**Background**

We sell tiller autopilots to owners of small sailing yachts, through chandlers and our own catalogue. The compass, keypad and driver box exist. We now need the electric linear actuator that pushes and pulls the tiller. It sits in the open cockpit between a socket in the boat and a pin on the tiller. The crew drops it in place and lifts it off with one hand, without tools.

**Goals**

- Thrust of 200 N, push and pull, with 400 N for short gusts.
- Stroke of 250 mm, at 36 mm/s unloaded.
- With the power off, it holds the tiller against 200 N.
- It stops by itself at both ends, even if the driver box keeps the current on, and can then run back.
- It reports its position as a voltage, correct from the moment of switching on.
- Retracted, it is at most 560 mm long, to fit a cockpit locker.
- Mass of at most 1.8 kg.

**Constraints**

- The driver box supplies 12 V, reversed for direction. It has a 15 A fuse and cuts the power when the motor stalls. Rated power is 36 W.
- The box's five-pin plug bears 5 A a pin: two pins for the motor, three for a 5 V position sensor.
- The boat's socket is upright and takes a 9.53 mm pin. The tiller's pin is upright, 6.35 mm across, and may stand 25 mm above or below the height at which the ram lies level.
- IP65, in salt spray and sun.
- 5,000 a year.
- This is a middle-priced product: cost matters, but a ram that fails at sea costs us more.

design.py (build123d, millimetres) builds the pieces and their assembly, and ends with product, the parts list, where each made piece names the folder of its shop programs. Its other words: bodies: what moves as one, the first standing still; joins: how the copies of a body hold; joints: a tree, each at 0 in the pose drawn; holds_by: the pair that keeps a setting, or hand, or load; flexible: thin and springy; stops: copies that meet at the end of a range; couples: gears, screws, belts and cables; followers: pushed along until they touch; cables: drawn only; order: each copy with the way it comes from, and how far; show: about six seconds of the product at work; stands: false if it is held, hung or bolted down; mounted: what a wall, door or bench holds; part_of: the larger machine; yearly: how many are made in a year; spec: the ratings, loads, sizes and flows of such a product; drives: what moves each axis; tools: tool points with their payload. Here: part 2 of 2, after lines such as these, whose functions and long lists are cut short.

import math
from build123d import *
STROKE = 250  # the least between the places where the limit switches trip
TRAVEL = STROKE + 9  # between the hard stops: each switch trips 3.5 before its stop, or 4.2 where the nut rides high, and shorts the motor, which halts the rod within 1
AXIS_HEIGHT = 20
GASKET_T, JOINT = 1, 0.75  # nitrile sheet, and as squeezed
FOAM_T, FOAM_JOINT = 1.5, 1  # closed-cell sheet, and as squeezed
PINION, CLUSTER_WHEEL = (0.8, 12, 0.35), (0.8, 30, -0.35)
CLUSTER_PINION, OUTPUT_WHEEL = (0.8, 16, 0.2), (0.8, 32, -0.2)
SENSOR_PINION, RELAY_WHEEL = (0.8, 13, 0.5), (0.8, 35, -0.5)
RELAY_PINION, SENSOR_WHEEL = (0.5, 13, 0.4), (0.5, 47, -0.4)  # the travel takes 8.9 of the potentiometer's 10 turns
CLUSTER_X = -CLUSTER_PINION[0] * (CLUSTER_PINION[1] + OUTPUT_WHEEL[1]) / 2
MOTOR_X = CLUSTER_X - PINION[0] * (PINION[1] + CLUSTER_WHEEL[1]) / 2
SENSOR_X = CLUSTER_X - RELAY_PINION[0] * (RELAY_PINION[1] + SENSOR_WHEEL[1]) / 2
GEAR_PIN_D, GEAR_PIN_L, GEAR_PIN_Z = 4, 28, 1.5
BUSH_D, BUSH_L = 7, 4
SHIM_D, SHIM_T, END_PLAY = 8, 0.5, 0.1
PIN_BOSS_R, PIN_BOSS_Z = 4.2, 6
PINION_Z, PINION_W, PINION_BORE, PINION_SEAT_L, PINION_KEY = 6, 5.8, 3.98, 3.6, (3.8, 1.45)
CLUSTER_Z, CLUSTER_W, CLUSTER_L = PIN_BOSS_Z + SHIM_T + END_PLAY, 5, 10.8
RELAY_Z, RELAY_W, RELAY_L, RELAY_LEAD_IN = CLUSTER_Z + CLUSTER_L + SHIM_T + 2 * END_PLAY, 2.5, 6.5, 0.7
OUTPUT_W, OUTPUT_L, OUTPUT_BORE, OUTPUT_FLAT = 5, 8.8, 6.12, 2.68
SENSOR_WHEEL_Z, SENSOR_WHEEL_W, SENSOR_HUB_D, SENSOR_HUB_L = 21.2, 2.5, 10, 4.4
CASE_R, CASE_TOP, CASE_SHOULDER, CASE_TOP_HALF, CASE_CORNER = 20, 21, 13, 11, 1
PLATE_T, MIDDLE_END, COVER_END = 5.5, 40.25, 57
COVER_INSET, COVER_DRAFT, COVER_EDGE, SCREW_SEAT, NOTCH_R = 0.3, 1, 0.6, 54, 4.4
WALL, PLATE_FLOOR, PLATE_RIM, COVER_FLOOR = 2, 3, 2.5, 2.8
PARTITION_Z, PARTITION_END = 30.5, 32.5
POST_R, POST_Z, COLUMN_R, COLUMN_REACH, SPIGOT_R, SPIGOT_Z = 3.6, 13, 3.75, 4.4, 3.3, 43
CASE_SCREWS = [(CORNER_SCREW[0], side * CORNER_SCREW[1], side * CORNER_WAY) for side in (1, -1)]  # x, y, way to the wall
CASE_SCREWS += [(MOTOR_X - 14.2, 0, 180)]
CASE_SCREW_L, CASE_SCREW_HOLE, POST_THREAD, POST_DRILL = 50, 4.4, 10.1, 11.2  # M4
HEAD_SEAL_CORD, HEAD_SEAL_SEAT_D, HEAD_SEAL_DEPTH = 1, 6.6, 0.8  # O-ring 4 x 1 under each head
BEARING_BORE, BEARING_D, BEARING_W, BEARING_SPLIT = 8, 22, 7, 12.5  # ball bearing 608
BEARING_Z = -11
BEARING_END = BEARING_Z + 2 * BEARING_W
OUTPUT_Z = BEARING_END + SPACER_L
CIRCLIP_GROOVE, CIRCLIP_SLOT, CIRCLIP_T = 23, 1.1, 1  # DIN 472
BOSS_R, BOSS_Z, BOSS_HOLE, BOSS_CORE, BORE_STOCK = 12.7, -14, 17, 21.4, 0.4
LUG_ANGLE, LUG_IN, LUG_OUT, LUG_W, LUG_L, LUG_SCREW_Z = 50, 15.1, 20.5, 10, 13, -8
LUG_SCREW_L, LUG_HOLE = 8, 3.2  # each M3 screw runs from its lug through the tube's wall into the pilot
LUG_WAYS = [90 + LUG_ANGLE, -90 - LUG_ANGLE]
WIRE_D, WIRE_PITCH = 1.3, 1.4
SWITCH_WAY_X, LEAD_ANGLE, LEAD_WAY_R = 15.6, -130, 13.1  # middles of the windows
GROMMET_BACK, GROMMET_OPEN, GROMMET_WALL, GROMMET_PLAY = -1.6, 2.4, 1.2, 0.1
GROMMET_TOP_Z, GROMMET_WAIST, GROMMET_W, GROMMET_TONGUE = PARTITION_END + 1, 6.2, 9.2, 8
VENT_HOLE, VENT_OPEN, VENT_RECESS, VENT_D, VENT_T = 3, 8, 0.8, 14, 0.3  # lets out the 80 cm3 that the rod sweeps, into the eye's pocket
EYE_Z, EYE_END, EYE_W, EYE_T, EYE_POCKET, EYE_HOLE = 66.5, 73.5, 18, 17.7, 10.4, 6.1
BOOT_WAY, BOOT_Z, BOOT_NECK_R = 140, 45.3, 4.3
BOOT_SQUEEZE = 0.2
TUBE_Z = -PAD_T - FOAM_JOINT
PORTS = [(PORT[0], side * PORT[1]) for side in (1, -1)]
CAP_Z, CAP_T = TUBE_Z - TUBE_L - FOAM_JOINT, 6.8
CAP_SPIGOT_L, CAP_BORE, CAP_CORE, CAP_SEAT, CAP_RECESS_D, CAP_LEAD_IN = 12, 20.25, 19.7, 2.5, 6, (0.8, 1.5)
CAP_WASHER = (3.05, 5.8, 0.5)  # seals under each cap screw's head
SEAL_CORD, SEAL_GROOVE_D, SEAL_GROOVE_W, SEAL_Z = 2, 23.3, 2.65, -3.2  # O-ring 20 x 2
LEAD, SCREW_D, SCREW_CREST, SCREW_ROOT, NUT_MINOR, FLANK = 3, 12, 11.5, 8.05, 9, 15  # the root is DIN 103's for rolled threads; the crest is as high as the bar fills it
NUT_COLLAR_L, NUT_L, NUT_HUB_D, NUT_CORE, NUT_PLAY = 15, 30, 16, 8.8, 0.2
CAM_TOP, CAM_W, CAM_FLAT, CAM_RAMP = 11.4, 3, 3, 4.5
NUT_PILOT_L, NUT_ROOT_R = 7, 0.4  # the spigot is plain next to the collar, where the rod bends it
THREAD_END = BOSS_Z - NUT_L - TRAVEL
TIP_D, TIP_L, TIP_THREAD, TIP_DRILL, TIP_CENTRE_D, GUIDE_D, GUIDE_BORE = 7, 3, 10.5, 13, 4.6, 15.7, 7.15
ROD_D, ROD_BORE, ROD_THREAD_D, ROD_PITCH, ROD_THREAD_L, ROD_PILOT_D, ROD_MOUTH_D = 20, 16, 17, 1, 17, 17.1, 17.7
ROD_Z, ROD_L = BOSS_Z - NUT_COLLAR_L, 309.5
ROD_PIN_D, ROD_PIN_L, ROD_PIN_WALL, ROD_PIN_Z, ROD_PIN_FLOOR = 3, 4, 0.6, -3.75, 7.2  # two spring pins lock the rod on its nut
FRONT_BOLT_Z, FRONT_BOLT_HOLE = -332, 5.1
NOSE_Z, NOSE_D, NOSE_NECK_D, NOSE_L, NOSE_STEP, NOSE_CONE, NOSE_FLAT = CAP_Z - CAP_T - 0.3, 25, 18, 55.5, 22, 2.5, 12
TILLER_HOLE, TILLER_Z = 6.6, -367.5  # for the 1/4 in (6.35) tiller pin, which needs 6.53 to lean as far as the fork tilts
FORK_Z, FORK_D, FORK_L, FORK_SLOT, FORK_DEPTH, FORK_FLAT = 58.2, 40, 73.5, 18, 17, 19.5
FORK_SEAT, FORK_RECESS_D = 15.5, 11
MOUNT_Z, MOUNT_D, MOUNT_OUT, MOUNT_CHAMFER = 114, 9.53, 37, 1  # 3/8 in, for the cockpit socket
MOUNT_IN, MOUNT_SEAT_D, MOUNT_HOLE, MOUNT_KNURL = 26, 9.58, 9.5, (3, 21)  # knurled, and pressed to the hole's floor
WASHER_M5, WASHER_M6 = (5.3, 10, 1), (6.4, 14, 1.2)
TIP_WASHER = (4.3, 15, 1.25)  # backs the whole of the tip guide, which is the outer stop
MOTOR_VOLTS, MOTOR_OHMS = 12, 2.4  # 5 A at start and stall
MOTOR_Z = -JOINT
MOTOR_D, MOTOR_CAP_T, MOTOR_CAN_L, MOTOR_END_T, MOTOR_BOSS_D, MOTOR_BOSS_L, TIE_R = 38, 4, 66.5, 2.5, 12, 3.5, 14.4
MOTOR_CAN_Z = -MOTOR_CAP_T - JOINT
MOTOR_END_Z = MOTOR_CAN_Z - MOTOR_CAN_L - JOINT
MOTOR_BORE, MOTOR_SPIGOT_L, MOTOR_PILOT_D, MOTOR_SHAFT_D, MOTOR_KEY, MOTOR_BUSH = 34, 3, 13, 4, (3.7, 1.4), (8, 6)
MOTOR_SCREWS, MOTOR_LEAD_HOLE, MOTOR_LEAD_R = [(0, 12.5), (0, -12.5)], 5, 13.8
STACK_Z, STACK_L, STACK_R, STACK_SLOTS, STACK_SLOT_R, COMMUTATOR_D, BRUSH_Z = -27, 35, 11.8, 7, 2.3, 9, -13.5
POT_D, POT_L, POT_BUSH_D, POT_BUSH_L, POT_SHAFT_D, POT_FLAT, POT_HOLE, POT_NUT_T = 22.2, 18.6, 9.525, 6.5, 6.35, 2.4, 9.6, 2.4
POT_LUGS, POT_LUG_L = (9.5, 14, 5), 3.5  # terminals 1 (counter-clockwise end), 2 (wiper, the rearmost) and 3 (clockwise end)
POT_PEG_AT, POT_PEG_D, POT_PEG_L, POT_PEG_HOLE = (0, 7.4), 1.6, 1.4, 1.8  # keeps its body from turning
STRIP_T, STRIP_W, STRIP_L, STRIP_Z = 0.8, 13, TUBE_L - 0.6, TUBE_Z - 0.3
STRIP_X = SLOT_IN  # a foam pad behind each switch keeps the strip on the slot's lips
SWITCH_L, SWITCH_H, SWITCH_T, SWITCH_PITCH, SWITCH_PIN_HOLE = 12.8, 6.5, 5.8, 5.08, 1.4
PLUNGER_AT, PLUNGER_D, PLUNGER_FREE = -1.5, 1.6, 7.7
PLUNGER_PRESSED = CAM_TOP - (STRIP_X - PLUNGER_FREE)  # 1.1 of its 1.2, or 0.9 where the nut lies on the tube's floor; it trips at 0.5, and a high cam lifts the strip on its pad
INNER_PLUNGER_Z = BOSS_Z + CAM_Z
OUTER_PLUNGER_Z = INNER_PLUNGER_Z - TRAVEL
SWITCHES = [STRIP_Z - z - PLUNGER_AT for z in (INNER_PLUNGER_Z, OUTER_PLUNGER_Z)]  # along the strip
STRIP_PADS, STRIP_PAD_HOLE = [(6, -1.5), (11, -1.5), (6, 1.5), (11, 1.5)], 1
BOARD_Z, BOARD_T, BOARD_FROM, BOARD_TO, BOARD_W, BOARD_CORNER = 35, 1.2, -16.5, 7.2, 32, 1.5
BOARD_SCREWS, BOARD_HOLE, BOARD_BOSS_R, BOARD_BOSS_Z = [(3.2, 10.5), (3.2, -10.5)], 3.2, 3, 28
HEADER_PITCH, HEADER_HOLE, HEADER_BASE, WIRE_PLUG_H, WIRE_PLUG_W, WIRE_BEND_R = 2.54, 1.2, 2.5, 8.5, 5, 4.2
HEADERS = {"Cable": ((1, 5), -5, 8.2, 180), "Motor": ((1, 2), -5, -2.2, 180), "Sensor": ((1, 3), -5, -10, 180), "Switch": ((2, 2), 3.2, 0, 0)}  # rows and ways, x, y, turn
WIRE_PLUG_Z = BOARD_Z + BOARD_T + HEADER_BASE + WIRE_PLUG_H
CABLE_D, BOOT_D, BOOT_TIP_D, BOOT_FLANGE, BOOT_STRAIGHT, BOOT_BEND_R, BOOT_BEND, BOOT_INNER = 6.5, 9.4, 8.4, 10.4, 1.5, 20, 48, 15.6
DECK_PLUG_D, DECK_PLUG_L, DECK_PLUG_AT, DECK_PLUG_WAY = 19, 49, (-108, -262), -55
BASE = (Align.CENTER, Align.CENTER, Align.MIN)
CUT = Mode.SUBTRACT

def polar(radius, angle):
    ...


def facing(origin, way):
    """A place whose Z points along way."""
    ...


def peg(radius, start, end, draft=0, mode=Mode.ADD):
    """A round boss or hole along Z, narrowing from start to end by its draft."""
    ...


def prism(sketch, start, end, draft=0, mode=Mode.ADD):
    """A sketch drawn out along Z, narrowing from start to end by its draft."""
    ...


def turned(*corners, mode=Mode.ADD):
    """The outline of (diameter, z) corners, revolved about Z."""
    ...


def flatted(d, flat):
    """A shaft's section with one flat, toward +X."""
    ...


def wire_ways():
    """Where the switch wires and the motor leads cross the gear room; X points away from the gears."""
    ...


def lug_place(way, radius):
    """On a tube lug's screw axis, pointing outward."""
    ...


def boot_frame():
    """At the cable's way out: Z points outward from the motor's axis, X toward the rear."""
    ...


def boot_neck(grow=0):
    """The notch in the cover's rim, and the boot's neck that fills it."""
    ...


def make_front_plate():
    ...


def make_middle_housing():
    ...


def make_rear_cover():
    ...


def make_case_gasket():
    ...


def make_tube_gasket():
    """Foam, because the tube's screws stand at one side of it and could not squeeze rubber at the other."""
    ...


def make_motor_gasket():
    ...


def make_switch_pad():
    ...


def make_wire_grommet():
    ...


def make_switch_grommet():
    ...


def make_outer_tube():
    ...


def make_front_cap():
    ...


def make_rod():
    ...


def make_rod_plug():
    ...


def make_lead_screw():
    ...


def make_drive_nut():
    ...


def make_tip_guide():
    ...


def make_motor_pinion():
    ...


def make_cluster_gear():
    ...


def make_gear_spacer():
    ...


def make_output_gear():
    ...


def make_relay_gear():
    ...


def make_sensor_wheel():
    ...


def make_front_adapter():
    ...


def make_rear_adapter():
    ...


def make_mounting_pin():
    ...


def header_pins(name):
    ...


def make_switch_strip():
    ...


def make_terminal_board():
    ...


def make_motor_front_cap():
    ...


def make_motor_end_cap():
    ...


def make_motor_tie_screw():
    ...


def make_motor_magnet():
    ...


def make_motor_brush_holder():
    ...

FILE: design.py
def make_motor_brush():
    with BuildPart() as brush:
        Box(4, MOTOR_BORE / 2 - 2.5, 4, align=(Align.CENTER, Align.MIN, Align.CENTER))
        Cylinder(COMMUTATOR_D / 2 + 0.03, 4, mode=CUT)
    return brush.part


def armature_stack():
    with BuildSketch() as lamination:
        Circle(STACK_R)
        with PolarLocations(STACK_R - 4, STACK_SLOTS):
            Circle(STACK_SLOT_R, mode=CUT)
            Rectangle(5, 1.6, align=(Align.MIN, Align.CENTER), mode=CUT)
    return lamination.sketch


def make_motor_armature():
    with BuildPart() as armature:
        peg(MOTOR_SHAFT_D / 2, MOTOR_END_Z + MOTOR_SPIGOT_L - MOTOR_BUSH[1] + 0.1, PINION_Z - MOTOR_Z + PINION_SEAT_L)
        prism(flatted(*MOTOR_KEY), PINION_Z - MOTOR_Z + PINION_SEAT_L, PINION_Z - MOTOR_Z + PINION_W)
        peg(2.9, 3.4 - MOTOR_BUSH[1], BRUSH_Z + 4)  # spacers, which set the end play
        peg(2.9, MOTOR_END_Z + MOTOR_SPIGOT_L + 0.1, STACK_Z - STACK_L - 5.5)
        prism(armature_stack(), STACK_Z, STACK_Z - STACK_L)
    return armature.part


def make_motor_winding():
    end = STACK_Z - STACK_L
    with BuildPart() as winding:
        turned((4, BRUSH_Z + 4), (COMMUTATOR_D, BRUSH_Z + 4), (COMMUTATOR_D, STACK_Z + 7), (17, STACK_Z + 6), (21, STACK_Z + 3), (21, STACK_Z), (4, STACK_Z))
        turned((4, end), (21, end), (21, end - 3), (17, end - 5.5), (4, end - 5.5))
        with PolarLocations(STACK_R - 4, STACK_SLOTS):
            peg(STACK_SLOT_R - 0.1, STACK_Z, end)
    return winding.part


# Other bought parts


def make_ring(bore, outside, thickness):
    with BuildPart() as ring:
        with BuildSketch():
            Circle(outside / 2)
            Circle(bore / 2, mode=CUT)
        extrude(amount=thickness)
    return ring.part


def make_pan_screw(d, length):
    head_d, head_h = {2.5: (5, 2.1), 3: (5.6, 2.4), 4: (8, 3.1)}[d]  # ISO 7045
    with BuildPart() as screw:
        peg(head_d / 2, 0, head_h)
        fillet(screw.edges().sort_by(Axis.Z)[-1], 0.55 * head_h)
        with Locations((0, 0, head_h)):
            Box(d, d / 4, head_h, mode=CUT)
            Box(d / 4, d, head_h, mode=CUT)
        turned((0, 0), (d, 0), (d, 0.12 * d - length), (0.76 * d, -length), (0, -length))
    return screw.part


def make_socket_screw(d, length, head_d, head_h, key, crown):
    with BuildPart() as screw:
        peg(head_d / 2, 0, head_h)
        fillet(screw.edges().sort_by(Axis.Z)[-1], crown)
        with BuildSketch(Plane.XY.offset(head_h)):
            RegularPolygon(key / 2, 6, major_radius=False)
        extrude(amount=-0.55 * head_h, mode=CUT)
        turned((0, 0), (d, 0), (d, 0.6 - length), (d - 1.2, -length), (0, -length))
    return screw.part


def make_rod_pin():
    with BuildPart() as pin:
        peg(ROD_PIN_D / 2, 0, ROD_PIN_L)
        chamfer(pin.edges().filter_by(GeomType.CIRCLE), ROD_PIN_WALL / 2)
        peg(ROD_PIN_D / 2 - ROD_PIN_WALL, 0, ROD_PIN_L, mode=CUT)
        Box(ROD_PIN_D, 0.36, ROD_PIN_L, align=(Align.MIN, Align.CENTER, Align.MIN), mode=CUT)
    return pin.part


def make_vent():
    with BuildPart() as vent:
        peg(VENT_D / 2, 0, -VENT_T)
    return vent.part


def make_nut(d, flats, height, collar=0):
    """A hexagon nut; with a collar, a nylon-insert lock nut."""
    with BuildPart() as nut:
        with BuildSketch():
            RegularPolygon(flats / 2, 6, major_radius=False)
        extrude(amount=height)
        turned((0, 0), (flats, 0), (1.2 * flats, 0.06 * flats), (1.2 * flats, height - 0.06 * flats), (flats, height), (0, height), mode=Mode.INTERSECT)
        if collar:
            peg(0.47 * flats, height, height + collar)
            fillet(nut.edges().sort_by(Axis.Z)[-1], collar / 2)
        peg(d / 2, 0, height + collar, mode=CUT)
    return nut.part


def make_circlip():
    outer, width, lug, gap, eye = CIRCLIP_GROOVE / 2, 2.5, 4.2, 5.1, 2
    with BuildPart() as ring:
        with BuildSketch():
            Circle(outer)
            with Locations((0, -0.2 * width)):
                Circle(outer - 0.8 * width, mode=CUT)
            with PolarLocations(outer - lug / 2 - 0.1, 2, -90 - 29, 2 * 29, endpoint=True):
                Circle(lug / 2)
                Circle(eye / 2, mode=CUT)
            Rectangle(gap, 2 * outer, align=(Align.CENTER, Align.MAX), mode=CUT)
        extrude(amount=CIRCLIP_T)
    return ring.part


def make_gear_pin():
    with BuildPart() as pin:
        peg(GEAR_PIN_D / 2, 0, GEAR_PIN_L)
        chamfer(pin.edges().filter_by(GeomType.CIRCLE), 0.4)
    return pin.part


def make_o_ring(bore, cord):
    with BuildPart() as seal:
        Torus((bore + cord) / 2, cord / 2)
    return seal.part


def make_potentiometer():
    with BuildPart() as pot:
        peg(POT_D / 2, 0, POT_L)
        fillet(pot.edges().sort_by(Axis.Z)[-1], 1.5)
        peg(POT_BUSH_D / 2, 0, -POT_BUSH_L)
        with Locations(POT_PEG_AT):
            peg(POT_PEG_D / 2, 0, -POT_PEG_L)
        with Locations(*[(POT_D / 2, 0, z) for z in POT_LUGS]):
            Box(2 * POT_LUG_L, 2.8, 0.5)
        peg(POT_SHAFT_D / 2 + 0.03, -POT_BUSH_L, 1, mode=CUT)
        peg(POT_D / 2 - 2, 1, POT_L - 1.5, mode=CUT)
    return pot.part


def make_potentiometer_shaft():
    hub = SENSOR_WHEEL_Z - PARTITION_END
    with BuildPart() as shaft:
        peg(POT_D / 2 - 4, 1.05, POT_L - 1.55)  # the rotor, which carries the wiper
        peg(POT_SHAFT_D / 2, 1.05, hub + SENSOR_HUB_L)
        prism(flatted(POT_SHAFT_D, POT_FLAT), hub + SENSOR_HUB_L, hub)
    return shaft.part


def make_switch_case():
    with BuildPart() as case:
        Box(SWITCH_L, SWITCH_T, SWITCH_H, align=BASE)
        chamfer(case.edges().filter_by(Axis.Y), 0.3)
        with Locations(*[facing((x, 0, 1.5), (0, 1, 0)) for x in (-3.25, 3.25)]):
            Cylinder(1, SWITCH_T, mode=CUT)
        with Locations((PLUNGER_AT, 0)):
            peg(PLUNGER_D / 2 + 0.05, SWITCH_H, SWITCH_H - 2.4, mode=CUT)
        with GridLocations(SWITCH_PITCH, 0, 3, 1):
            Box(0.5, 1.2, STRIP_T + 0.4, align=(Align.CENTER, Align.CENTER, Align.MAX))  # pins, clipped
    return case.part


def make_switch_plunger():
    with BuildPart() as plunger:
        peg(PLUNGER_D / 2, SWITCH_H - 1.2, PLUNGER_FREE)
        fillet(plunger.edges().sort_by(Axis.Z)[-1], 0.6)
    return plunger.part


def make_header(rows, ways):
    with BuildPart() as header:
        Box(WIRE_PLUG_W, ways * HEADER_PITCH, HEADER_BASE, align=BASE)
        with BuildSketch(Plane.XZ):
            back, hook = -WIRE_PLUG_W / 2, HEADER_BASE + 3  # the latch wall, which keys the plug
            Polygon((back + 0.5, 0), (back + 0.5, HEADER_BASE), (back, HEADER_BASE), (back, hook), (back + 0.4, hook + 0.4), (back, hook + 2), (back - 0.7, hook + 2), (back - 0.7, 0), align=None)
        extrude(amount=(ways - 1) * HEADER_PITCH / 2, both=True)
        with Locations((0, 0, -BOARD_T - 1)), GridLocations(HEADER_PITCH, HEADER_PITCH, rows, ways):
            Box(0.64, 0.64, 10, align=BASE)
    return header.part


def make_wire_plug(rows, ways):
    with BuildPart() as plug:
        with Locations((0, 0, HEADER_BASE)):
            Box(WIRE_PLUG_W, ways * HEADER_PITCH, WIRE_PLUG_H, align=BASE)
        add(make_header(rows, ways), mode=CUT)
        with Locations((0, 0, HEADER_BASE + WIRE_PLUG_H)), GridLocations(HEADER_PITCH, HEADER_PITCH, rows, ways):
            Cylinder(WIRE_D / 2 + 0.1, 4, mode=CUT)
    return plug.part


def boot_bend(angle):
    """A place on the cable's way through the boot, in the boot's frame; Z points along the cable."""
    drop, rise = polar(BOOT_BEND_R, angle)
    return Location((drop - BOOT_BEND_R, 0, CASE_R + BOOT_STRAIGHT + rise), (0, -angle, 0))


def make_cable_boot():
    wall_in, wall_out, bend = CASE_R - COVER_INSET - WALL - 0.3, CASE_R - COVER_INSET, CASE_R + BOOT_STRAIGHT
    pivot = Axis((-BOOT_BEND_R, 0, bend), (0, -1, 0))
    with BuildPart() as boot:
        prism(boot_neck(BOOT_SQUEEZE), BOOT_INNER, wall_out)
        prism(boot_neck(0.8), BOOT_INNER, wall_in - 0.8)
        prism(boot_neck(BOOT_FLANGE / 2 - BOOT_NECK_R - 0.4), wall_out, bend + 1)
        with BuildSketch(Plane.XY.offset(bend)):
            Circle(BOOT_TIP_D / 2)
        revolve(axis=pivot, revolution_arc=BOOT_BEND)
        with Locations(*[boot_bend(BOOT_BEND * k / 5) for k in range(1, 6)]):
            peg(BOOT_D / 2, 0.05, -2)  # ribs
        with BuildSketch(Plane.XY.offset(bend)):
            Circle(CABLE_D / 2)
        revolve(axis=pivot, revolution_arc=BOOT_BEND + 5, mode=CUT)
        peg(CABLE_D / 2, BOOT_INNER, bend, mode=CUT)
    return boot.part


def make_deck_plug():
    with BuildPart() as plug:
        turned((0, 0), (10, 0), (14.5, 3), (14.5, 12), (13, 12), (13, 15), (16, 18), (16, 33), (DECK_PLUG_D, 34), (DECK_PLUG_D, 45), (11, 45), (11, DECK_PLUG_L),
               (9, DECK_PLUG_L), (9, 41), (0, 41))
        with PolarLocations(DECK_PLUG_D / 2 + 0.5, 12, 15):
            peg(1.2, 34, 45, mode=CUT)  # grip of the coupling nut
        with PolarLocations(2.7, 5):
            peg(0.5, 41, 47)
    return plug.part


# Places

RAM = Plane((0, 0, AXIS_HEIGHT), x_dir=(0, 1, 0), z_dir=(1, 0, 0)).location
STRIP = RAM * Plane((STRIP_X + STRIP_T, 0, STRIP_Z), x_dir=(0, 0, -1), z_dir=(-1, 0, 0)).location
BOOT = RAM * boot_frame().location
DECK_PLUG = facing((*DECK_PLUG_AT, DECK_PLUG_D / 2), (*polar(1, DECK_PLUG_WAY), 0))
FLIP = Rot(180, 0, 0)


def at(z, x=0, y=0, turn=0):
    return RAM * Location((x, y, z), (0, 0, turn))


def on_motor(z=0, x=0, y=0, turn=0):
    return at(MOTOR_Z + z, MOTOR_X + x, y, turn)


def on_bolt(z, y, side=1):
    return RAM * facing((0, y, z), (0, side, 0))


def on_header(name):
    return at(BOARD_Z + BOARD_T, *HEADERS[name][1:])


def spot(x, y, z, frame=RAM):
    return list((frame * Pos(x, y, z)).position)


def heading(x, y, z, frame=RAM):
    return list(((frame * Pos(x, y, z)).position - frame.position).normalized())


if __name__ == "__main__":
    squeeze, foam_squeeze = (GASKET_T - JOINT) / 2, (FOAM_T - FOAM_JOINT) / 2
    case_gasket, tube_gasket = make_case_gasket(), make_tube_gasket()
    inner_ring, outer_ring = make_ring(BEARING_BORE, BEARING_SPLIT, BEARING_W), make_ring(BEARING_SPLIT + 0.1, BEARING_D, BEARING_W)
    shim, washer, cap_washer = make_ring(GEAR_PIN_D + 0.05, SHIM_D, SHIM_T), make_ring(*WASHER_M5), make_ring(*CAP_WASHER)
    lock_nut, gear_bush = make_nut(5, 8, 4.7, 1.5), make_ring(GEAR_PIN_D + 0.03, BUSH_D, BUSH_L)
    case_screw, tube_screw, short_screw, lug_screw = make_pan_screw(4, CASE_SCREW_L), make_pan_screw(3, 12), make_pan_screw(3, 8), make_pan_screw(3, LUG_SCREW_L)
    motor_seal, motor_bush = make_ring(MOTOR_BORE, MOTOR_D, GASKET_T), make_ring(MOTOR_SHAFT_D + 0.04, *MOTOR_BUSH)
    tie_screw, magnet, brush, rod_pin = make_motor_tie_screw(), make_motor_magnet(), make_motor_brush(), make_rod_pin()
    switch_case, plunger, switch_pad, head_seal = make_switch_case(), make_switch_plunger(), make_switch_pad(), make_o_ring(4, HEAD_SEAL_CORD)
    assembly = Compound(children=[
        at(FORK_Z) * make_rear_adapter(),  # Rear adapter-1
        RAM * facing((MOUNT_IN - FORK_D / 2, 0, MOUNT_Z), (-1, 0, 0)) * make_mounting_pin(),  # Mounting pin-1
        on_bolt(EYE_Z, -FORK_SEAT, -1) * make_socket_screw(6, 45, 10.5, 3.3, 4, 2.7),  # Rear bolt-1
        on_bolt(EYE_Z, FORK_FLAT) * make_ring(*WASHER_M6),  # Rear washer-1
        on_bolt(EYE_Z, FORK_FLAT + WASHER_M6[2]) * make_nut(6, 10, 5.2, 1.8),  # Rear nut-1
        RAM * make_front_plate(),  # Front plate-1
        RAM * make_middle_housing(),  # Middle housing-1
        RAM * make_rear_cover(),  # Rear cover-1
        *[at(z - squeeze) * case_gasket for z in (PLATE_T, MIDDLE_END)],  # Case gasket
        *[at(SCREW_SEAT, x, y) * case_screw for x, y, _ in CASE_SCREWS],  # Case screw
        *[at(SCREW_SEAT - HEAD_SEAL_DEPTH / 2, x, y) * head_seal for x, y, _ in CASE_SCREWS],  # Head seal
        RAM * wire_ways()[0] * make_switch_grommet(),  # Switch grommet-1
        RAM * wire_ways()[1] * make_wire_grommet(),  # Wire grommet-1
        at(COVER_END - COVER_FLOOR) * make_vent(),  # Vent-1
        at(TUBE_Z) * make_outer_tube(),  # Outer tube-1
        *[at(z - foam_squeeze) * tube_gasket for z in (TUBE_Z, CAP_Z)],  # Tube gasket
        *[at(PLATE_FLOOR, *port) * tube_screw for port in PORTS],  # Tube screw
        *[at(CAP_Z - CAP_SEAT - CAP_WASHER[2], *port) * FLIP * tube_screw for port in PORTS],  # Tube screw
        *[at(CAP_Z - CAP_SEAT, *port) * FLIP * cap_washer for port in PORTS],  # Cap screw seal
        *[RAM * lug_place(way, LUG_OUT) * lug_screw for way in LUG_WAYS],  # Lug screw
        at(CAP_Z) * make_front_cap(),  # Front cap-1
        at(CAP_Z + SEAL_Z) * make_o_ring(ROD_D, SEAL_CORD),  # Rod seal-1
        *[at(BEARING_Z + k * BEARING_W) * outer_ring for k in range(2)],  # Bearing outer ring
        *[at(BEARING_Z + k * BEARING_W) * inner_ring for k in range(2)],  # Bearing inner ring
        at(BEARING_END) * make_circlip(),  # Circlip-1
        RAM * make_lead_screw(),  # Lead screw-1
        at(BEARING_END) * make_gear_spacer(),  # Gear spacer-1
        at(OUTPUT_Z) * make_output_gear(),  # Output gear-1
        at(OUTPUT_Z + OUTPUT_L) * washer,  # Washer-1
        at(OUTPUT_Z + OUTPUT_L + WASHER_M5[2]) * lock_nut,  # Lock nut-1
        at(THREAD_END) * make_tip_guide(),  # Tip guide-1
        at(THREAD_END - TIP_L) * FLIP * make_ring(*TIP_WASHER),  # Tip washer-1
        at(THREAD_END - TIP_L - TIP_WASHER[2]) * FLIP * make_pan_screw(4, 10),  # Tip screw-1
        at(BOSS_Z) * make_drive_nut(),  # Drive nut-1
        at(ROD_Z) * make_rod(),  # Rod-1
        *[on_bolt(ROD_Z + ROD_PIN_Z, side * ROD_PIN_FLOOR, side) * rod_pin for side in (1, -1)],  # Rod pin
        at(ROD_Z - ROD_L) * make_rod_plug(),  # Rod plug-1
        at(NOSE_Z) * make_front_adapter(),  # Front adapter-1
        *[on_bolt(FRONT_BOLT_Z, side * NOSE_FLAT, side) * washer for side in (1, -1)],  # Washer
        on_bolt(FRONT_BOLT_Z, -NOSE_FLAT - WASHER_M5[2], -1) * make_socket_screw(5, 35, 8.5, 5, 4, 0.5),  # Front bolt-1
        on_bolt(FRONT_BOLT_Z, NOSE_FLAT + WASHER_M5[2]) * lock_nut,  # Lock nut-2
        at(GEAR_PIN_Z, CLUSTER_X) * make_gear_pin(),  # Gear pin-1
        *[at(z, CLUSTER_X) * shim for z in (PIN_BOSS_Z, RELAY_Z - END_PLAY - SHIM_T)],  # Shim
        at(CLUSTER_Z, CLUSTER_X) * make_cluster_gear(),  # Cluster gear-1
        *[at(CLUSTER_Z + z, CLUSTER_X) * gear_bush for z in (0, CLUSTER_L - BUSH_L)],  # Gear bush
        at(RELAY_Z, CLUSTER_X) * make_relay_gear(),  # Relay gear-1
        at(PINION_Z, MOTOR_X) * make_motor_pinion(),  # Motor pinion-1
        on_motor(-squeeze) * make_motor_gasket(),  # Motor gasket-1
        *[at(PLATE_FLOOR, MOTOR_X + x, y) * short_screw for x, y in MOTOR_SCREWS],  # Short screw
        on_motor() * make_motor_front_cap(),  # Motor front cap-1
        on_motor(MOTOR_CAN_Z - MOTOR_CAN_L) * make_ring(MOTOR_BORE, MOTOR_D, MOTOR_CAN_L),  # Motor can-1
        on_motor(MOTOR_END_Z) * make_motor_end_cap(),  # Motor end cap-1
        *[on_motor(z - squeeze) * motor_seal for z in (MOTOR_CAN_Z, MOTOR_END_Z)],  # Motor seal
        *[on_motor(MOTOR_END_Z - MOTOR_END_T, side * TIE_R) * FLIP * tie_screw for side in (1, -1)],  # Motor tie screw
        *[on_motor(z - MOTOR_BUSH[1]) * motor_bush for z in (3.5, MOTOR_END_Z + MOTOR_SPIGOT_L)],  # Motor bush
        *[on_motor(STACK_Z, turn=turn) * magnet for turn in (25, 205)],  # Motor magnet
        on_motor() * make_motor_brush_holder(),  # Motor brush holder-1
        *[on_motor(BRUSH_Z, turn=turn) * brush for turn in (0, 180)],  # Motor brush
        on_motor() * make_motor_armature(),  # Motor armature-1
        on_motor() * make_motor_winding(),  # Motor winding-1
        at(PARTITION_END, SENSOR_X) * make_potentiometer(),  # Potentiometer-1
        at(PARTITION_END, SENSOR_X) * make_potentiometer_shaft(),  # Potentiometer shaft-1
        at(PARTITION_Z - POT_NUT_T, SENSOR_X, turn=30) * make_nut(POT_BUSH_D, 12.7, POT_NUT_T),  # Panel nut-1
        at(SENSOR_WHEEL_Z, SENSOR_X) * make_sensor_wheel(),  # Sensor wheel-1
        STRIP * make_switch_strip(),  # Switch strip-1
        *[STRIP * Pos(x, 0, STRIP_T) * switch_case for x in SWITCHES],  # Limit switch
        *[STRIP * Pos(x, 0, -FOAM_JOINT - foam_squeeze) * switch_pad for x in SWITCHES],  # Switch pad
        *[STRIP * Pos(x + PLUNGER_AT, 0, STRIP_T - pressed) * plunger for x, pressed in zip(SWITCHES, (PLUNGER_PRESSED, 0))],  # Switch plunger
        at(BOARD_Z) * make_terminal_board(),  # Terminal board-1
        *[at(BOARD_Z + BOARD_T, *place) * short_screw for place in BOARD_SCREWS],  # Short screw
        on_header("Cable") * make_header(*HEADERS["Cable"][0]),  # Cable header-1
        on_header("Cable") * make_wire_plug(*HEADERS["Cable"][0]),  # Cable plug-1
        on_header("Switch") * make_header(*HEADERS["Switch"][0]),  # Switch header-1
        on_header("Switch") * make_wire_plug(*HEADERS["Switch"][0]),  # Switch plug-1
        on_header("Sensor") * make_header(*HEADERS["Sensor"][0]),  # Sensor header-1
        on_header("Sensor") * make_wire_plug(*HEADERS["Sensor"][0]),  # Sensor plug-1
        on_header("Motor") * make_header(*HEADERS["Motor"][0]),  # Motor header-1
        on_header("Motor") * make_wire_plug(*HEADERS["Motor"][0]),  # Motor plug-1
        BOOT * make_cable_boot(),  # Cable boot-1
        DECK_PLUG * make_deck_plug(),  # Deck plug-1
    ])

REAR, FRONT, UP, DOWN = [1, 0, 0], [-1, 0, 0], [0, 0, 1], [0, 0, -1]
MOTOR = f"brushed DC motor 38 mm, {MOTOR_VOLTS} V 36 W, {MOTOR_OHMS} ohm, 3860 rpm unloaded, 0.077 N m at 3 A, 0.134 N m at its 5 A stall, sealed"
POT = "ten-turn wirewound potentiometer 10 kohm 2 W, 22 mm, wiper on the rear lug, with locating peg, 3/8-32 bush 6.5 long, 1/4 in D shaft cut to 11.3"

SWITCH = "subminiature changeover microswitch 12.8 x 6.5 x 5.8, 5 A 14 V DC, domed long-travel plunger for cams (0.5 pretravel, 0.7 overtravel), PCB"
GREASE = "lithium grease NLGI 2 with PTFE, water resistant, safe on acetal, -40 to 120 C"
PAINT, STAINLESS = "#c4c5c2 metallic paint", {"material": "stainless steel 316", "finish": "stainless steel"}


def copies(name, count=2, first=1):
    return [f"{name}-{k}" for k in range(first, first + count)]


def one_each(*names):
    return [f"{name}-1" for name in names]


def thread(male, d, pitch, start, end):
    return {"male": male, "d": d, "pitch": pitch, "from": list(start), "to": list(end)}


def made(name, material, finish, **more):
    return {name: {"folder": name.lower().replace(" ", "_"), "material": material, "finish": finish, **more}}


def put(names, way, travel, **more):
    return {"put": [names] if isinstance(names, str) else names, "from": way, "travel": travel, **more}


def shaft(name, x):
    return {"name": name, "type": "hinge", "on": "case", "moves": name, "at": spot(x, 0, 0), "axis": REAR}


def mesh(follows, drive, follower_gear, driver_gear, between):
    return {"follows": follows, "drive": drive, "ratio": -driver_gear[1] / follower_gear[1], "between": between}


def wire(colour, *way, d=WIRE_D):
    """way: points in the ram's frame, each with the wire's direction there."""
    return {"d": d, "finish": f"{colour} plastic", "through": [["case", spot(*point), heading(*along)] for point, along in way]}


def plug_entry(name, pin, way=1, bend=WIRE_BEND_R):
    """A wire arrives along way on X, and bends down into its plug."""
    x, y = header_pins(name)[pin]
    return ((x - way * bend, y, WIRE_PLUG_Z + bend), (way, 0, 0)), ((x, y, WIRE_PLUG_Z), (0, 0, -1)), ((x, y, WIRE_PLUG_Z - 1.5), (0, 0, -1))


def cable_core(pin, colour):
    """From the cable's end in the boot, past the potentiometer, to the cable plug."""
    along, across = polar(1.9, 72 * pin)
    start = (boot_frame().location * Pos(along, across, CASE_R)).position
    inward = -boot_frame().z_dir
    return wire(colour, (start, inward), ((MOTOR_X - 3, 13.4 + 0.4 * across, BOOT_Z + 1.6 * along), (1, 0.25, 0)),
                ((SENSOR_X + 10, 13.5 - 0.8 * pin, BOOT_Z + 2 + 1.6 * along), (1, -0.15, 0.25)), *plug_entry("Cable", pin))


def motor_lead(pin, colour):
    side = (0.5 - pin) * WIRE_PITCH
    x, y, _ = (wire_ways()[1] * Pos(MOTOR_LEAD_R - LEAD_WAY_R, side)).position
    return wire(colour, *[((x, y, z), (0, 0, 1)) for z in (MOTOR_Z + BRUSH_Z + 4, PLATE_FLOOR, GROMMET_TOP_Z)], ((SENSOR_X - 3, -14.3, 43 - side), (1, -0.15, 0.5)),
                ((SENSOR_X + 13, -10, 50 - side), (1, 0.7, 0.3)), *plug_entry("Motor", pin))


def switch_wire(pin, colour):
    """Two by two through the grommet; those from the nearer lands lie outside."""
    along, across = STRIP_PADS[pin]
    layer = 1 - pin % 2
    x, y, bend = SWITCH_WAY_X + GROMMET_BACK + GROMMET_WALL + (layer + 0.5) * WIRE_PITCH, math.copysign(WIRE_PITCH / 2, -across), WIRE_BEND_R + layer * WIRE_PITCH
    return wire(colour, ((STRIP_X, -across, STRIP_Z - along), (-0.6, 0, 1)), *[((x, y, z), (0, 0, 1)) for z in (TUBE_Z, PLATE_T, GROMMET_TOP_Z, WIRE_PLUG_Z)],
                ((x - bend, y, WIRE_PLUG_Z + bend), (-1, 0, 0)), *plug_entry("Switch", pin, -1, bend))


def sensor_wire(pin, colour):
    return wire(colour, ((SENSOR_X + POT_D / 2 + POT_LUG_L - 0.5, -1.4, PARTITION_END + POT_LUGS[pin]), (0.1, -1, 0.3)), *plug_entry("Sensor", pin))


MOTOR_FIXED = one_each("Motor can", "Motor front cap", "Motor end cap", "Motor brush holder") + [copy for name in ("seal", "tie screw", "bush", "magnet", "brush") for copy in copies(f"Motor {name}")]
MOTOR_MOVING = one_each("Motor armature", "Motor winding")
CONNECTORS = {name: f"keyed crimp wire-to-board connector, {rows} x {ways} ways, 2.54 mm, 5 A, 22 AWG" for name, ((rows, ways), *_) in HEADERS.items()}
TILT = 3.8  # until the fork's cheeks meet the cover

product = {
    "name": "Tiller autopilot linear actuator",
    "yearly": 5000,
    "part_of": "tiller autopilot",
    "stands": False,
    "mounted": ["Mounting pin-1"],
    "pieces": {
        **made("Front plate", "zinc", PAINT, threads=[*[thread(False, 4, 0.7, (x, y, POST_Z), (x, y, POST_Z - POST_THREAD)) for x, y, _ in CASE_SCREWS],
                                                      *[thread(False, 3, 0.5, *[lug_place(way, radius).position for radius in (LUG_OUT, BEARING_D / 2)]) for way in LUG_WAYS]]),
        **made("Middle housing", "zinc", PAINT),
        **made("Rear cover", "zinc", PAINT),
        **made("Case gasket", "rubber NBR", "#3c2a22 rubber"),
        **made("Tube gasket", "foam", "black rubber"),
        **made("Switch pad", "foam", "black rubber"),
        **made("Motor gasket", "rubber NBR", "#3c2a22 rubber"),
        **made("Wire grommet", "PA6", "black plastic"),
        **made("Switch grommet", "PA6", "white plastic"),
        **made("Outer tube", "aluminium 6063-T6", "anodised aluminium"),
        **made("Front cap", "acetal (POM)", "black plastic"),
        **made("Rod", "aluminium 6061-T6", "anodised aluminium", threads=[thread(False, ROD_THREAD_D, ROD_PITCH, (0, 0, -NUT_PILOT_L), (0, 0, -ROD_THREAD_L))]),
        **made("Rod plug", "aluminium 6061-T6", "aluminium"),
        **made("Lead screw", "steel C45", "blackened steel"),
        **made("Drive nut", "acetal (POM)", "white plastic", threads=[thread(True, ROD_THREAD_D, ROD_PITCH, (0, 0, -NUT_COLLAR_L - NUT_PILOT_L), (0, 0, -NUT_L))]),
        **made("Tip guide", "acetal (POM)", "white plastic"),
        **made("Motor pinion", "sintered steel", "steel"),
        **made("Cluster gear", "sintered steel", "steel"),
        **made("Gear spacer", "free-cutting steel 11SMnPb30", "steel"),
        **made("Output gear", "sintered steel", "steel"),
        **made("Relay gear", "acetal (POM)", "white plastic"),
        **made("Sensor wheel", "PA6", "white plastic"),
        **made("Front adapter", "acetal (POM)", "black plastic"),
        **made("Rear adapter", "acetal (POM)", "black plastic"),
        **made("Mounting pin", "brass C360", "brass"),
        **made("Switch strip", "FR4", "white plastic"),
        **made("Terminal board", "FR4", "green plastic"),
        "Motor can": {"bought": MOTOR, "material": "steel", "finish": PAINT, "grams": 95},
        "Motor front cap": {"bought": MOTOR, "material": "aluminium", "finish": PAINT, "grams": 18,
                            "threads": [thread(False, 3, 0.5, (x, y, 0), (x, y, -6.5)) for x, y in MOTOR_SCREWS]},
        "Motor end cap": {"bought": MOTOR, "material": "aluminium", "finish": PAINT, "grams": 13},
        "Motor seal": {"bought": MOTOR, "material": "rubber NBR", "finish": "#7a3f28 rubber", "grams": 0.3},
        "Motor tie screw": {"bought": MOTOR, **STAINLESS, "grams": 3},
        "Motor bush": {"bought": MOTOR, "material": "sintered bronze", "finish": "bronze", "grams": 1.5},
        "Motor magnet": {"bought": MOTOR, "material": "ferrite", "finish": "dark grey plastic", "grams": 25},
        "Motor brush holder": {"bought": MOTOR, "material": "PBT", "finish": "black plastic", "grams": 2},
        "Motor brush": {"bought": MOTOR, "material": "carbon", "finish": "black plastic", "grams": 0.5},
        "Motor armature": {"bought": MOTOR, "material": "steel", "finish": "steel", "grams": 65},
        "Motor winding": {"bought": MOTOR, "material": "copper", "finish": "copper", "grams": 30},
        "Potentiometer": {"bought": POT, "material": "PBT", "finish": "blue plastic", "grams": 16, "threads": [thread(True, POT_BUSH_D, 0.794, (0, 0, 0), (0, 0, -POT_BUSH_L))]},
        "Potentiometer shaft": {"bought": POT, **STAINLESS, "grams": 3},
        "Panel nut": {"bought": "thin panel nut 3/8-32, hexagon 12.7, 2.4 thick, brass", "material": "brass", "finish": "nickel", "grams": 1.5,
                      "threads": [thread(False, POT_BUSH_D, 0.794, (0, 0, 0), (0, 0, POT_NUT_T))]},
        "Limit switch": {"bought": SWITCH, "material": "PBT", "finish": "#7a3a1c plastic", "grams": 0.5},
        "Switch plunger": {"bought": SWITCH, "material": "PBT", "finish": "white plastic", "grams": 0.01},
        **{f"{name} header": {"bought": kind, "material": "PA6", "finish": "white plastic", "grams": 0.5} for name, kind in CONNECTORS.items()},
        **{f"{name} plug": {"bought": kind, "material": "PA6", "finish": "red plastic", "grams": 0.7} for name, kind in CONNECTORS.items()},
        "Cable boot": {"bought": "ribbed strain relief boot, moulded on the 6.5 mm cable", "material": "rubber", "finish": "black rubber", "grams": 1.5},
        "Deck plug": {"bought": "waterproof cable plug SP13, 5 pins, 5 A, IP68", "material": "PA6", "finish": "black plastic", "grams": 14},
        "Bearing outer ring": {"bought": "BEARING 608", "finish": "steel"},
        "Bearing inner ring": {"bought": "BEARING 608", "finish": "steel"},
        "Circlip": {"bought": "bore circlip DIN 472 22 x 1, groove 23 x 1.1", "material": "spring steel", "finish": "blackened spring steel", "grams": 1, "flexible": True},
        "Gear pin": {"bought": f"hardened dowel pin 4 m6 x {GEAR_PIN_L}, steel, ISO 8734", "material": "hardened steel, 60 HRC", "finish": "ground steel", "grams": 3},
        "Gear bush": {"bought": "sintered bronze bush 4 x 7 x 4", "material": "sintered bronze", "finish": "bronze", "grams": 1},  # its bore is sized after pressing
        "Shim": {"bought": "shim ring 4 x 8 x 0.5, steel, DIN 988", "material": "steel strip, cold rolled", "finish": "steel", "grams": 0.15},
        "Rod seal": {"bought": "ORING 20x2", "material": "rubber NBR", "finish": "black rubber"},
        "Head seal": {"bought": "ORING 4x1", "material": "rubber NBR", "finish": "black rubber"},
        "Cap screw seal": {"bought": "sealing washer for M3, 3.05 x 5.8 x 0.5, polyamide", "material": "PA6", "finish": "white plastic", "grams": 0.02},
        "Case screw": {"bought": f"pan head screw M4 x {CASE_SCREW_L}, cross recess, DIN 7985, A4", **STAINLESS, "grams": 5,
                       "threads": [thread(True, 4, 0.7, (0, 0, 0), (0, 0, -CASE_SCREW_L))]},
        "Tube screw": {"bought": "ISO7045 M3x12", **STAINLESS},
        "Short screw": {"bought": "ISO7045 M3x8", **STAINLESS},
        "Lug screw": {"bought": f"ISO7045 M3x{LUG_SCREW_L}", **STAINLESS},
        "Rod pin": {"bought": f"slotted spring pin ISO 8752 {ROD_PIN_D} x {ROD_PIN_L}, heavy duty, stainless", "material": "stainless spring steel 301", "finish": "stainless steel", "grams": 0.13, "flexible": True},
        "Vent": {"bought": f"self-adhesive membrane vent, IP67, {VENT_D} across, {VENT_OPEN} open, 1.6 l/min of air at 70 mbar", "material": "ePTFE on polyester", "finish": "white plastic", "grams": 0.05},
        "Tip screw": {"bought": "ISO7045 M4x10", **STAINLESS},
        "Tip washer": {"bought": "large washer 4.3 x 15 x 1.25, DIN 522", **STAINLESS, "grams": 1.6},
        "Washer": {"bought": "ISO7089 M5", **STAINLESS},
        "Lock nut": {"bought": "ISO7040 M5", **STAINLESS},
        "Front bolt": {"bought": "ISO4762 M5x35", **STAINLESS},
        "Rear bolt": {"bought": "ISO7380 M6x45", **STAINLESS},
        "Rear washer": {"bought": "plain washer 6.4 x 14 x 1.2, NF E 25-514 M", **STAINLESS, "grams": 1.1},
        "Rear nut": {"bought": "ISO7040 M6", **STAINLESS},
    },
    "bodies": {
        "mount": one_each("Rear adapter", "Mounting pin", "Rear bolt", "Rear washer", "Rear nut", "Deck plug"),
        "case": [*one_each("Front plate", "Middle housing", "Rear cover", "Outer tube", "Front cap", "Rod seal", "Circlip", "Gear pin", "Motor gasket", "Potentiometer",
                           "Panel nut", "Switch strip", "Terminal board", "Cable boot", "Vent", "Wire grommet", "Switch grommet"),
                 *MOTOR_FIXED, *copies("Case screw", 3), *copies("Head seal", 3), *copies("Tube screw", 4), *copies("Short screw", 4),
                 *[copy for name in ("Case gasket", "Tube gasket", "Lug screw", "Bearing outer ring", "Shim", "Limit switch", "Switch pad", "Cap screw seal") for copy in copies(name)],
                 *[f"{name} {half}-1" for name in HEADERS for half in ("header", "plug")]],
        "rod": [*one_each("Drive nut", "Rod", "Rod plug", "Front adapter", "Front bolt"), *copies("Rod pin"), *copies("Washer", 2, 2), "Lock nut-2"],
        "screw": [*one_each("Lead screw", "Gear spacer", "Output gear", "Washer", "Lock nut", "Tip guide", "Tip washer", "Tip screw"), *copies("Bearing inner ring")],
        "cluster": ["Cluster gear-1", *copies("Gear bush")],
        "motor": [*MOTOR_MOVING, "Motor pinion-1"],
        "relay": ["Relay gear-1"],
        "sensor": one_each("Potentiometer shaft", "Sensor wheel"),
        "inner switch": ["Switch plunger-1"],
        "outer switch": ["Switch plunger-2"],
    },
    # Thread locker holds the tube, motor and tip screws and the panel nut.
    # The rod is screwed home on the nut's collar with 1.5 N m, and pinned. The holes of both are timed to their threads, so they meet when it is tight.
    "joins": [
        *[[ring, "Front plate-1", "press"] for ring in copies("Bearing outer ring")],
        *[[ring, "Lead screw-1", "press"] for ring in copies("Bearing inner ring")],
        ["Gear pin-1", "Front plate-1", "press"],
        *[[bush, "Cluster gear-1", "press"] for bush in copies("Gear bush")],
        *[[pin, "Rod-1", "press"] for pin in copies("Rod pin")],
        *[[screw, "Outer tube-1", "glue"] for screw in copies("Lug screw")],  # thread sealant fills their holes in the tube
        ["Vent-1", "Rear cover-1", "glue"],  # self-adhesive
        ["Motor pinion-1", "Motor armature-1", "press"],
        ["Sensor wheel-1", "Potentiometer shaft-1", "press"],  # a push fit: the flat drives it, and the relay gear keeps it on
        ["Rod plug-1", "Rod-1", "press"],  # the front bolt pins it
        ["Mounting pin-1", "Rear adapter-1", "press"],
        *[[pad, "Switch strip-1", "glue"] for pad in copies("Switch pad")],  # self-adhesive
        *[[switch, "Switch strip-1", "solder"] for switch in copies("Limit switch")],
        *[[f"{name} header-1", "Terminal board-1", "solder"] for name in HEADERS],
        *[[f"{name} plug-1", f"{name} header-1", "snap"] for name in HEADERS],
    ],
    "joints": [
        {"name": "tilt", "type": "hinge", "on": "mount", "moves": "case", "at": spot(0, 0, EYE_Z), "axis": DOWN, "range": [-TILT, TILT], "holds_by": "hand"},  # in use the tiller carries the tip
        {"name": "rod", "type": "slide", "on": "case", "moves": "rod", "at": spot(0, 0, ROD_Z), "axis": FRONT, "range": [0, TRAVEL]},
        shaft("screw", 0), shaft("cluster", CLUSTER_X), shaft("motor", MOTOR_X), shaft("relay", CLUSTER_X), shaft("sensor", SENSOR_X),
        {"name": "inner switch", "type": "slide", "on": "case", "moves": "inner switch", "at": spot(CAM_TOP, 0, INNER_PLUNGER_Z), "axis": [0, 1, 0], "range": [-PLUNGER_PRESSED, 0.05]},
        {"name": "outer switch", "type": "slide", "on": "case", "moves": "outer switch", "at": spot(CAM_TOP, 0, OUTER_PLUNGER_Z), "axis": [0, 1, 0], "range": [0, PLUNGER_PRESSED + 0.05]},
    ],
    "stops": [
        {"joint": "rod", "at": 0, "between": ["Drive nut-1", "Front plate-1"]},
        {"joint": "rod", "at": TRAVEL, "between": ["Drive nut-1", "Tip guide-1"]},
        *[{"joint": "tilt", "at": end, "between": ["Rear cover-1", "Rear adapter-1"]} for end in (-TILT, TILT)],
    ],
    "couples": [
        {"follows": "screw", "drive": "rod", "ratio": 360 / LEAD, "between": ["Lead screw-1", "Drive nut-1"]},
        mesh("cluster", "screw", CLUSTER_PINION, OUTPUT_WHEEL, ["Cluster gear-1", "Output gear-1"]),
        mesh("motor", "cluster", PINION, CLUSTER_WHEEL, ["Motor pinion-1", "Cluster gear-1"]),
        mesh("relay", "screw", RELAY_WHEEL, SENSOR_PINION, ["Relay gear-1", "Output gear-1"]),
        mesh("sensor", "relay", SENSOR_WHEEL, RELAY_PINION, ["Sensor wheel-1", "Relay gear-1"]),
    ],
    "followers": [
        {"joint": "inner switch", "between": ["Switch plunger-1", "Drive nut-1"], "toward": -1},
        {"joint": "outer switch", "between": ["Switch plunger-2", "Drive nut-1"], "toward": -1},
    ],
    # Greased (friction 0.11), the screw takes 1.09 N mm a newton. With 30 N for seal and guides, and gears of 90%, 200 N take 56 N mm of the motor (2.2 A, 22 mm/s)
    # and 400 N take 104 (3.9 A); at a friction of 0.15 they take 67 and 125. The speed is the unloaded rod's. The screw locks itself above 0.09, and with the brushes' drag holds 300 N down to 0.07.
    "drives": [{"joint": "rod", "by": ["Motor can-1", "Motor armature-1"], "rated": 200, "peak": 400, "speed": 36}],
    "tools": [{"on": "Front adapter-1", "at": spot(0, 0, TILLER_Z), "payload_kg": 20}],  # 200 N along the rod, not a weight
    # Motor rail: 12 V from the autopilot's driver box (15 A fuse, stall cut-out), reversed for direction, 3 A mean, 5 A at start and stall, on 22 AWG wire:
    #   deck plug, cable cores 4 and 5, terminal board with a 5 A resettable fuse, one limit switch in each leg, terminal board, motor leads.
    #   A tripped switch opens its leg and shorts the motor through a braking diode; its bypass diode lets the ram run back. A suppressor diode lies across the motor.
    # Sensor rail: 5 V, 0.5 mA from the driver box, on cable cores 1 and 3, to the potentiometer's front and middle lugs; its wiper, the rear lug, returns on core 2 to the box's position input.
    # The ram has no brake, fan or stop button: the screw holds by friction, and the keypad's standby key cuts the motor rail.
    "cables": [
        {"d": CABLE_D, "finish": "black rubber", "through": [
            ["case", spot(0, 0, CASE_R - 1, BOOT), heading(0, 0, 1, BOOT)],
            *[["case", spot(0, 0, 0, BOOT * boot_bend(angle)), heading(0, 0, 1, BOOT * boot_bend(angle))] for angle in (0, BOOT_BEND / 2, BOOT_BEND)],
            ["case", [17, -73.5, 44], [-1, -0.28, -0.1]],
            ["case", [-33, -89, 30], [-1, -0.32, -0.35]],
            ["mount", [-86, -105, 10], [-1, -0.3, -0.3]],
            ["mount", [-123, -120, 3.6], [-1, -0.5, 0]],
            ["mount", [-149, -152, 3.6], [-0.35, -1, 0]],
            ["mount", [-150, -190, 3.6], [0.18, -1, 0]],
            ["mount", [-130, -233, 4.5], [0.65, -1, 0.1]],
            ["mount", spot(0, 0, 0, DECK_PLUG), heading(0, 0, 1, DECK_PLUG)]]},
        *[cable_core(pin, colour) for pin, colour in enumerate(("white", "blue", "yellow", "red", "black"))],
        *[motor_lead(pin, colour) for pin, colour in enumerate(("red", "black"))],
        *[switch_wire(pin, colour) for pin, colour in enumerate(("red", "black", "red", "black"))],
        *[sensor_wire(pin, colour) for pin, colour in enumerate(("yellow", "blue", "white"))],
    ],
    # Motor and switch strip come with their plugs, which pass through the windows of plate and partition.
    # With the rod at its inner stop, the potentiometer is set 0.6 turns off its end before its wheel meshes; that may be out by 24 teeth either way.
    "order": [
        {"put": ["Front plate-1"]},
        *[put([f"Bearing outer ring-{k}", f"Bearing inner ring-{k}"], REAR, 30) for k in (1, 2)],
        put("Circlip-1", REAR, 15),
        put("Gear pin-1", REAR, 15),
        put("Motor gasket-1", FRONT, 20),
        {"group": "motor", "steps": [{"put": MOTOR_FIXED + MOTOR_MOVING}, put("Motor pinion-1", REAR, 10)]},
        put("@motor", FRONT, 30),
        put(copies("Short screw"), REAR, 20),
        put("Lead screw-1", FRONT, 50),
        put("Tube gasket-1", FRONT, 304),
        put("Drive nut-1", FRONT, TRAVEL + NUT_L + 2 * LEAD, lead=LEAD, at=spot(0, 0, 0), grease=f"5 g on the screw and the collar: {GREASE}"),
        put("Tip guide-1", FRONT, 10),
        put("Tip washer-1", FRONT, 5),
        put("Tip screw-1", FRONT, 15),
        {"group": "rod", "steps": [{"put": ["Rod-1"]}, put("Rod plug-1", FRONT, 20)]},
        put("@rod", FRONT, 294),
        put("Rod pin-1", UP, 10),
        put("Rod pin-2", DOWN, 10),
        {"group": "strip", "steps": [{"put": ["Switch strip-1"]}, *[put([f"Limit switch-{k}", f"Switch plunger-{k}"], [0, -1, 0], 5) for k in (1, 2)],
                                     put(copies("Switch pad"), [0, 1, 0], 5)]},
        {"group": "tube", "steps": [{"put": ["Outer tube-1"]}, put("@strip", REAR, 314)]},
        put("@tube", FRONT, 344),
        put(copies("Tube screw"), REAR, 25),
        put(one_each("Wire grommet", "Switch grommet"), REAR, 20),
        *[put(f"Lug screw-{k}", heading(*polar(1, way), 0), 15) for k, way in enumerate(LUG_WAYS, 1)],
        put("Tube gasket-2", FRONT, 35),
        {"group": "cap", "steps": [{"put": ["Front cap-1"]}, put("Rod seal-1", FRONT, 10, grease=f"a film: {GREASE}")]},
        put("@cap", FRONT, 45),
        put(copies("Cap screw seal"), FRONT, 10),
        put(copies("Tube screw", 2, 3), FRONT, 30),
        {"group": "cluster", "steps": [{"put": ["Cluster gear-1"]}, put("Gear bush-1", FRONT, 6), put("Gear bush-2", REAR, 6)]},
        *[put(copy, REAR, 30) for copy in ("Shim-1", "@cluster", "Gear spacer-1", "Output gear-1", "Shim-2", "Relay gear-1", "Washer-1", "Lock nut-1")],
        put("Case gasket-1", REAR, 35, grease=f"3 g on the gears: {GREASE}"),
        {"group": "board", "steps": [{"put": ["Terminal board-1"]}, put([f"{name} header-1" for name in HEADERS], REAR, 10)]},
        {"group": "middle", "steps": [
            {"put": ["Middle housing-1"]},
            put(one_each("Potentiometer", "Potentiometer shaft"), REAR, 25),
            put("Panel nut-1", FRONT, 30),
            put("Sensor wheel-1", FRONT, 25),
            put("@board", REAR, 15),
            put(copies("Short screw", 2, 3), REAR, 25)]},
        put("@middle", REAR, 30),
        put([f"{name} plug-1" for name in HEADERS], REAR, 10),
        put("Case gasket-2", REAR, 15),
        {"group": "cover", "steps": [{"put": ["Rear cover-1"]}, put("Vent-1", FRONT, 20), put("Cable boot-1", FRONT, 15)]},
        put("@cover", REAR, 15),
        put(copies("Head seal", 3), REAR, 10),
        put(copies("Case screw", 3), REAR, 55),
        put("Front adapter-1", FRONT, 25),
        put("Washer-3", DOWN, 10),
        put("Front bolt-1", DOWN, 40),
        put("Washer-2", UP, 15),
        put("Lock nut-2", UP, 15),
        {"group": "fork", "steps": [{"put": ["Rear adapter-1"]}, put("Mounting pin-1", [0, -1, 0], MOUNT_IN + 5)]},
        put("@fork", REAR, 20),
        put("Rear bolt-1", DOWN, 50),
        put("Rear washer-1", UP, 15),
        put("Rear nut-1", UP, 15),
        put("Deck plug-1", UP, 30),
    ],
    "show": [
        {"move": {"rod": (TRAVEL + STROKE) / 2}, "seconds": 2.5},
        {"move": {"rod": TRAVEL / 2, "tilt": -3}, "seconds": 1.3},
        {"move": {"rod": 0.7 * TRAVEL, "tilt": 2}, "seconds": 1},
        {"move": {"rod": (TRAVEL - STROKE) / 2, "tilt": 0}, "seconds": 1.7},
    ],
    "spec": {
        "grams": 1460,
        "volts": MOTOR_VOLTS,
        "watts": 36,
        "ip": 65,
        "work": [{"drive": "motor", "by": "motor", "out": "rod", "travel": STROKE, "newtons": 200, "rated": 77}],
        "loads": [{"on": "Front adapter-1", "newtons": 400, "way": way, "at": spot(0, 0, TILLER_Z)} for way in (REAR, FRONT)],
    },
}
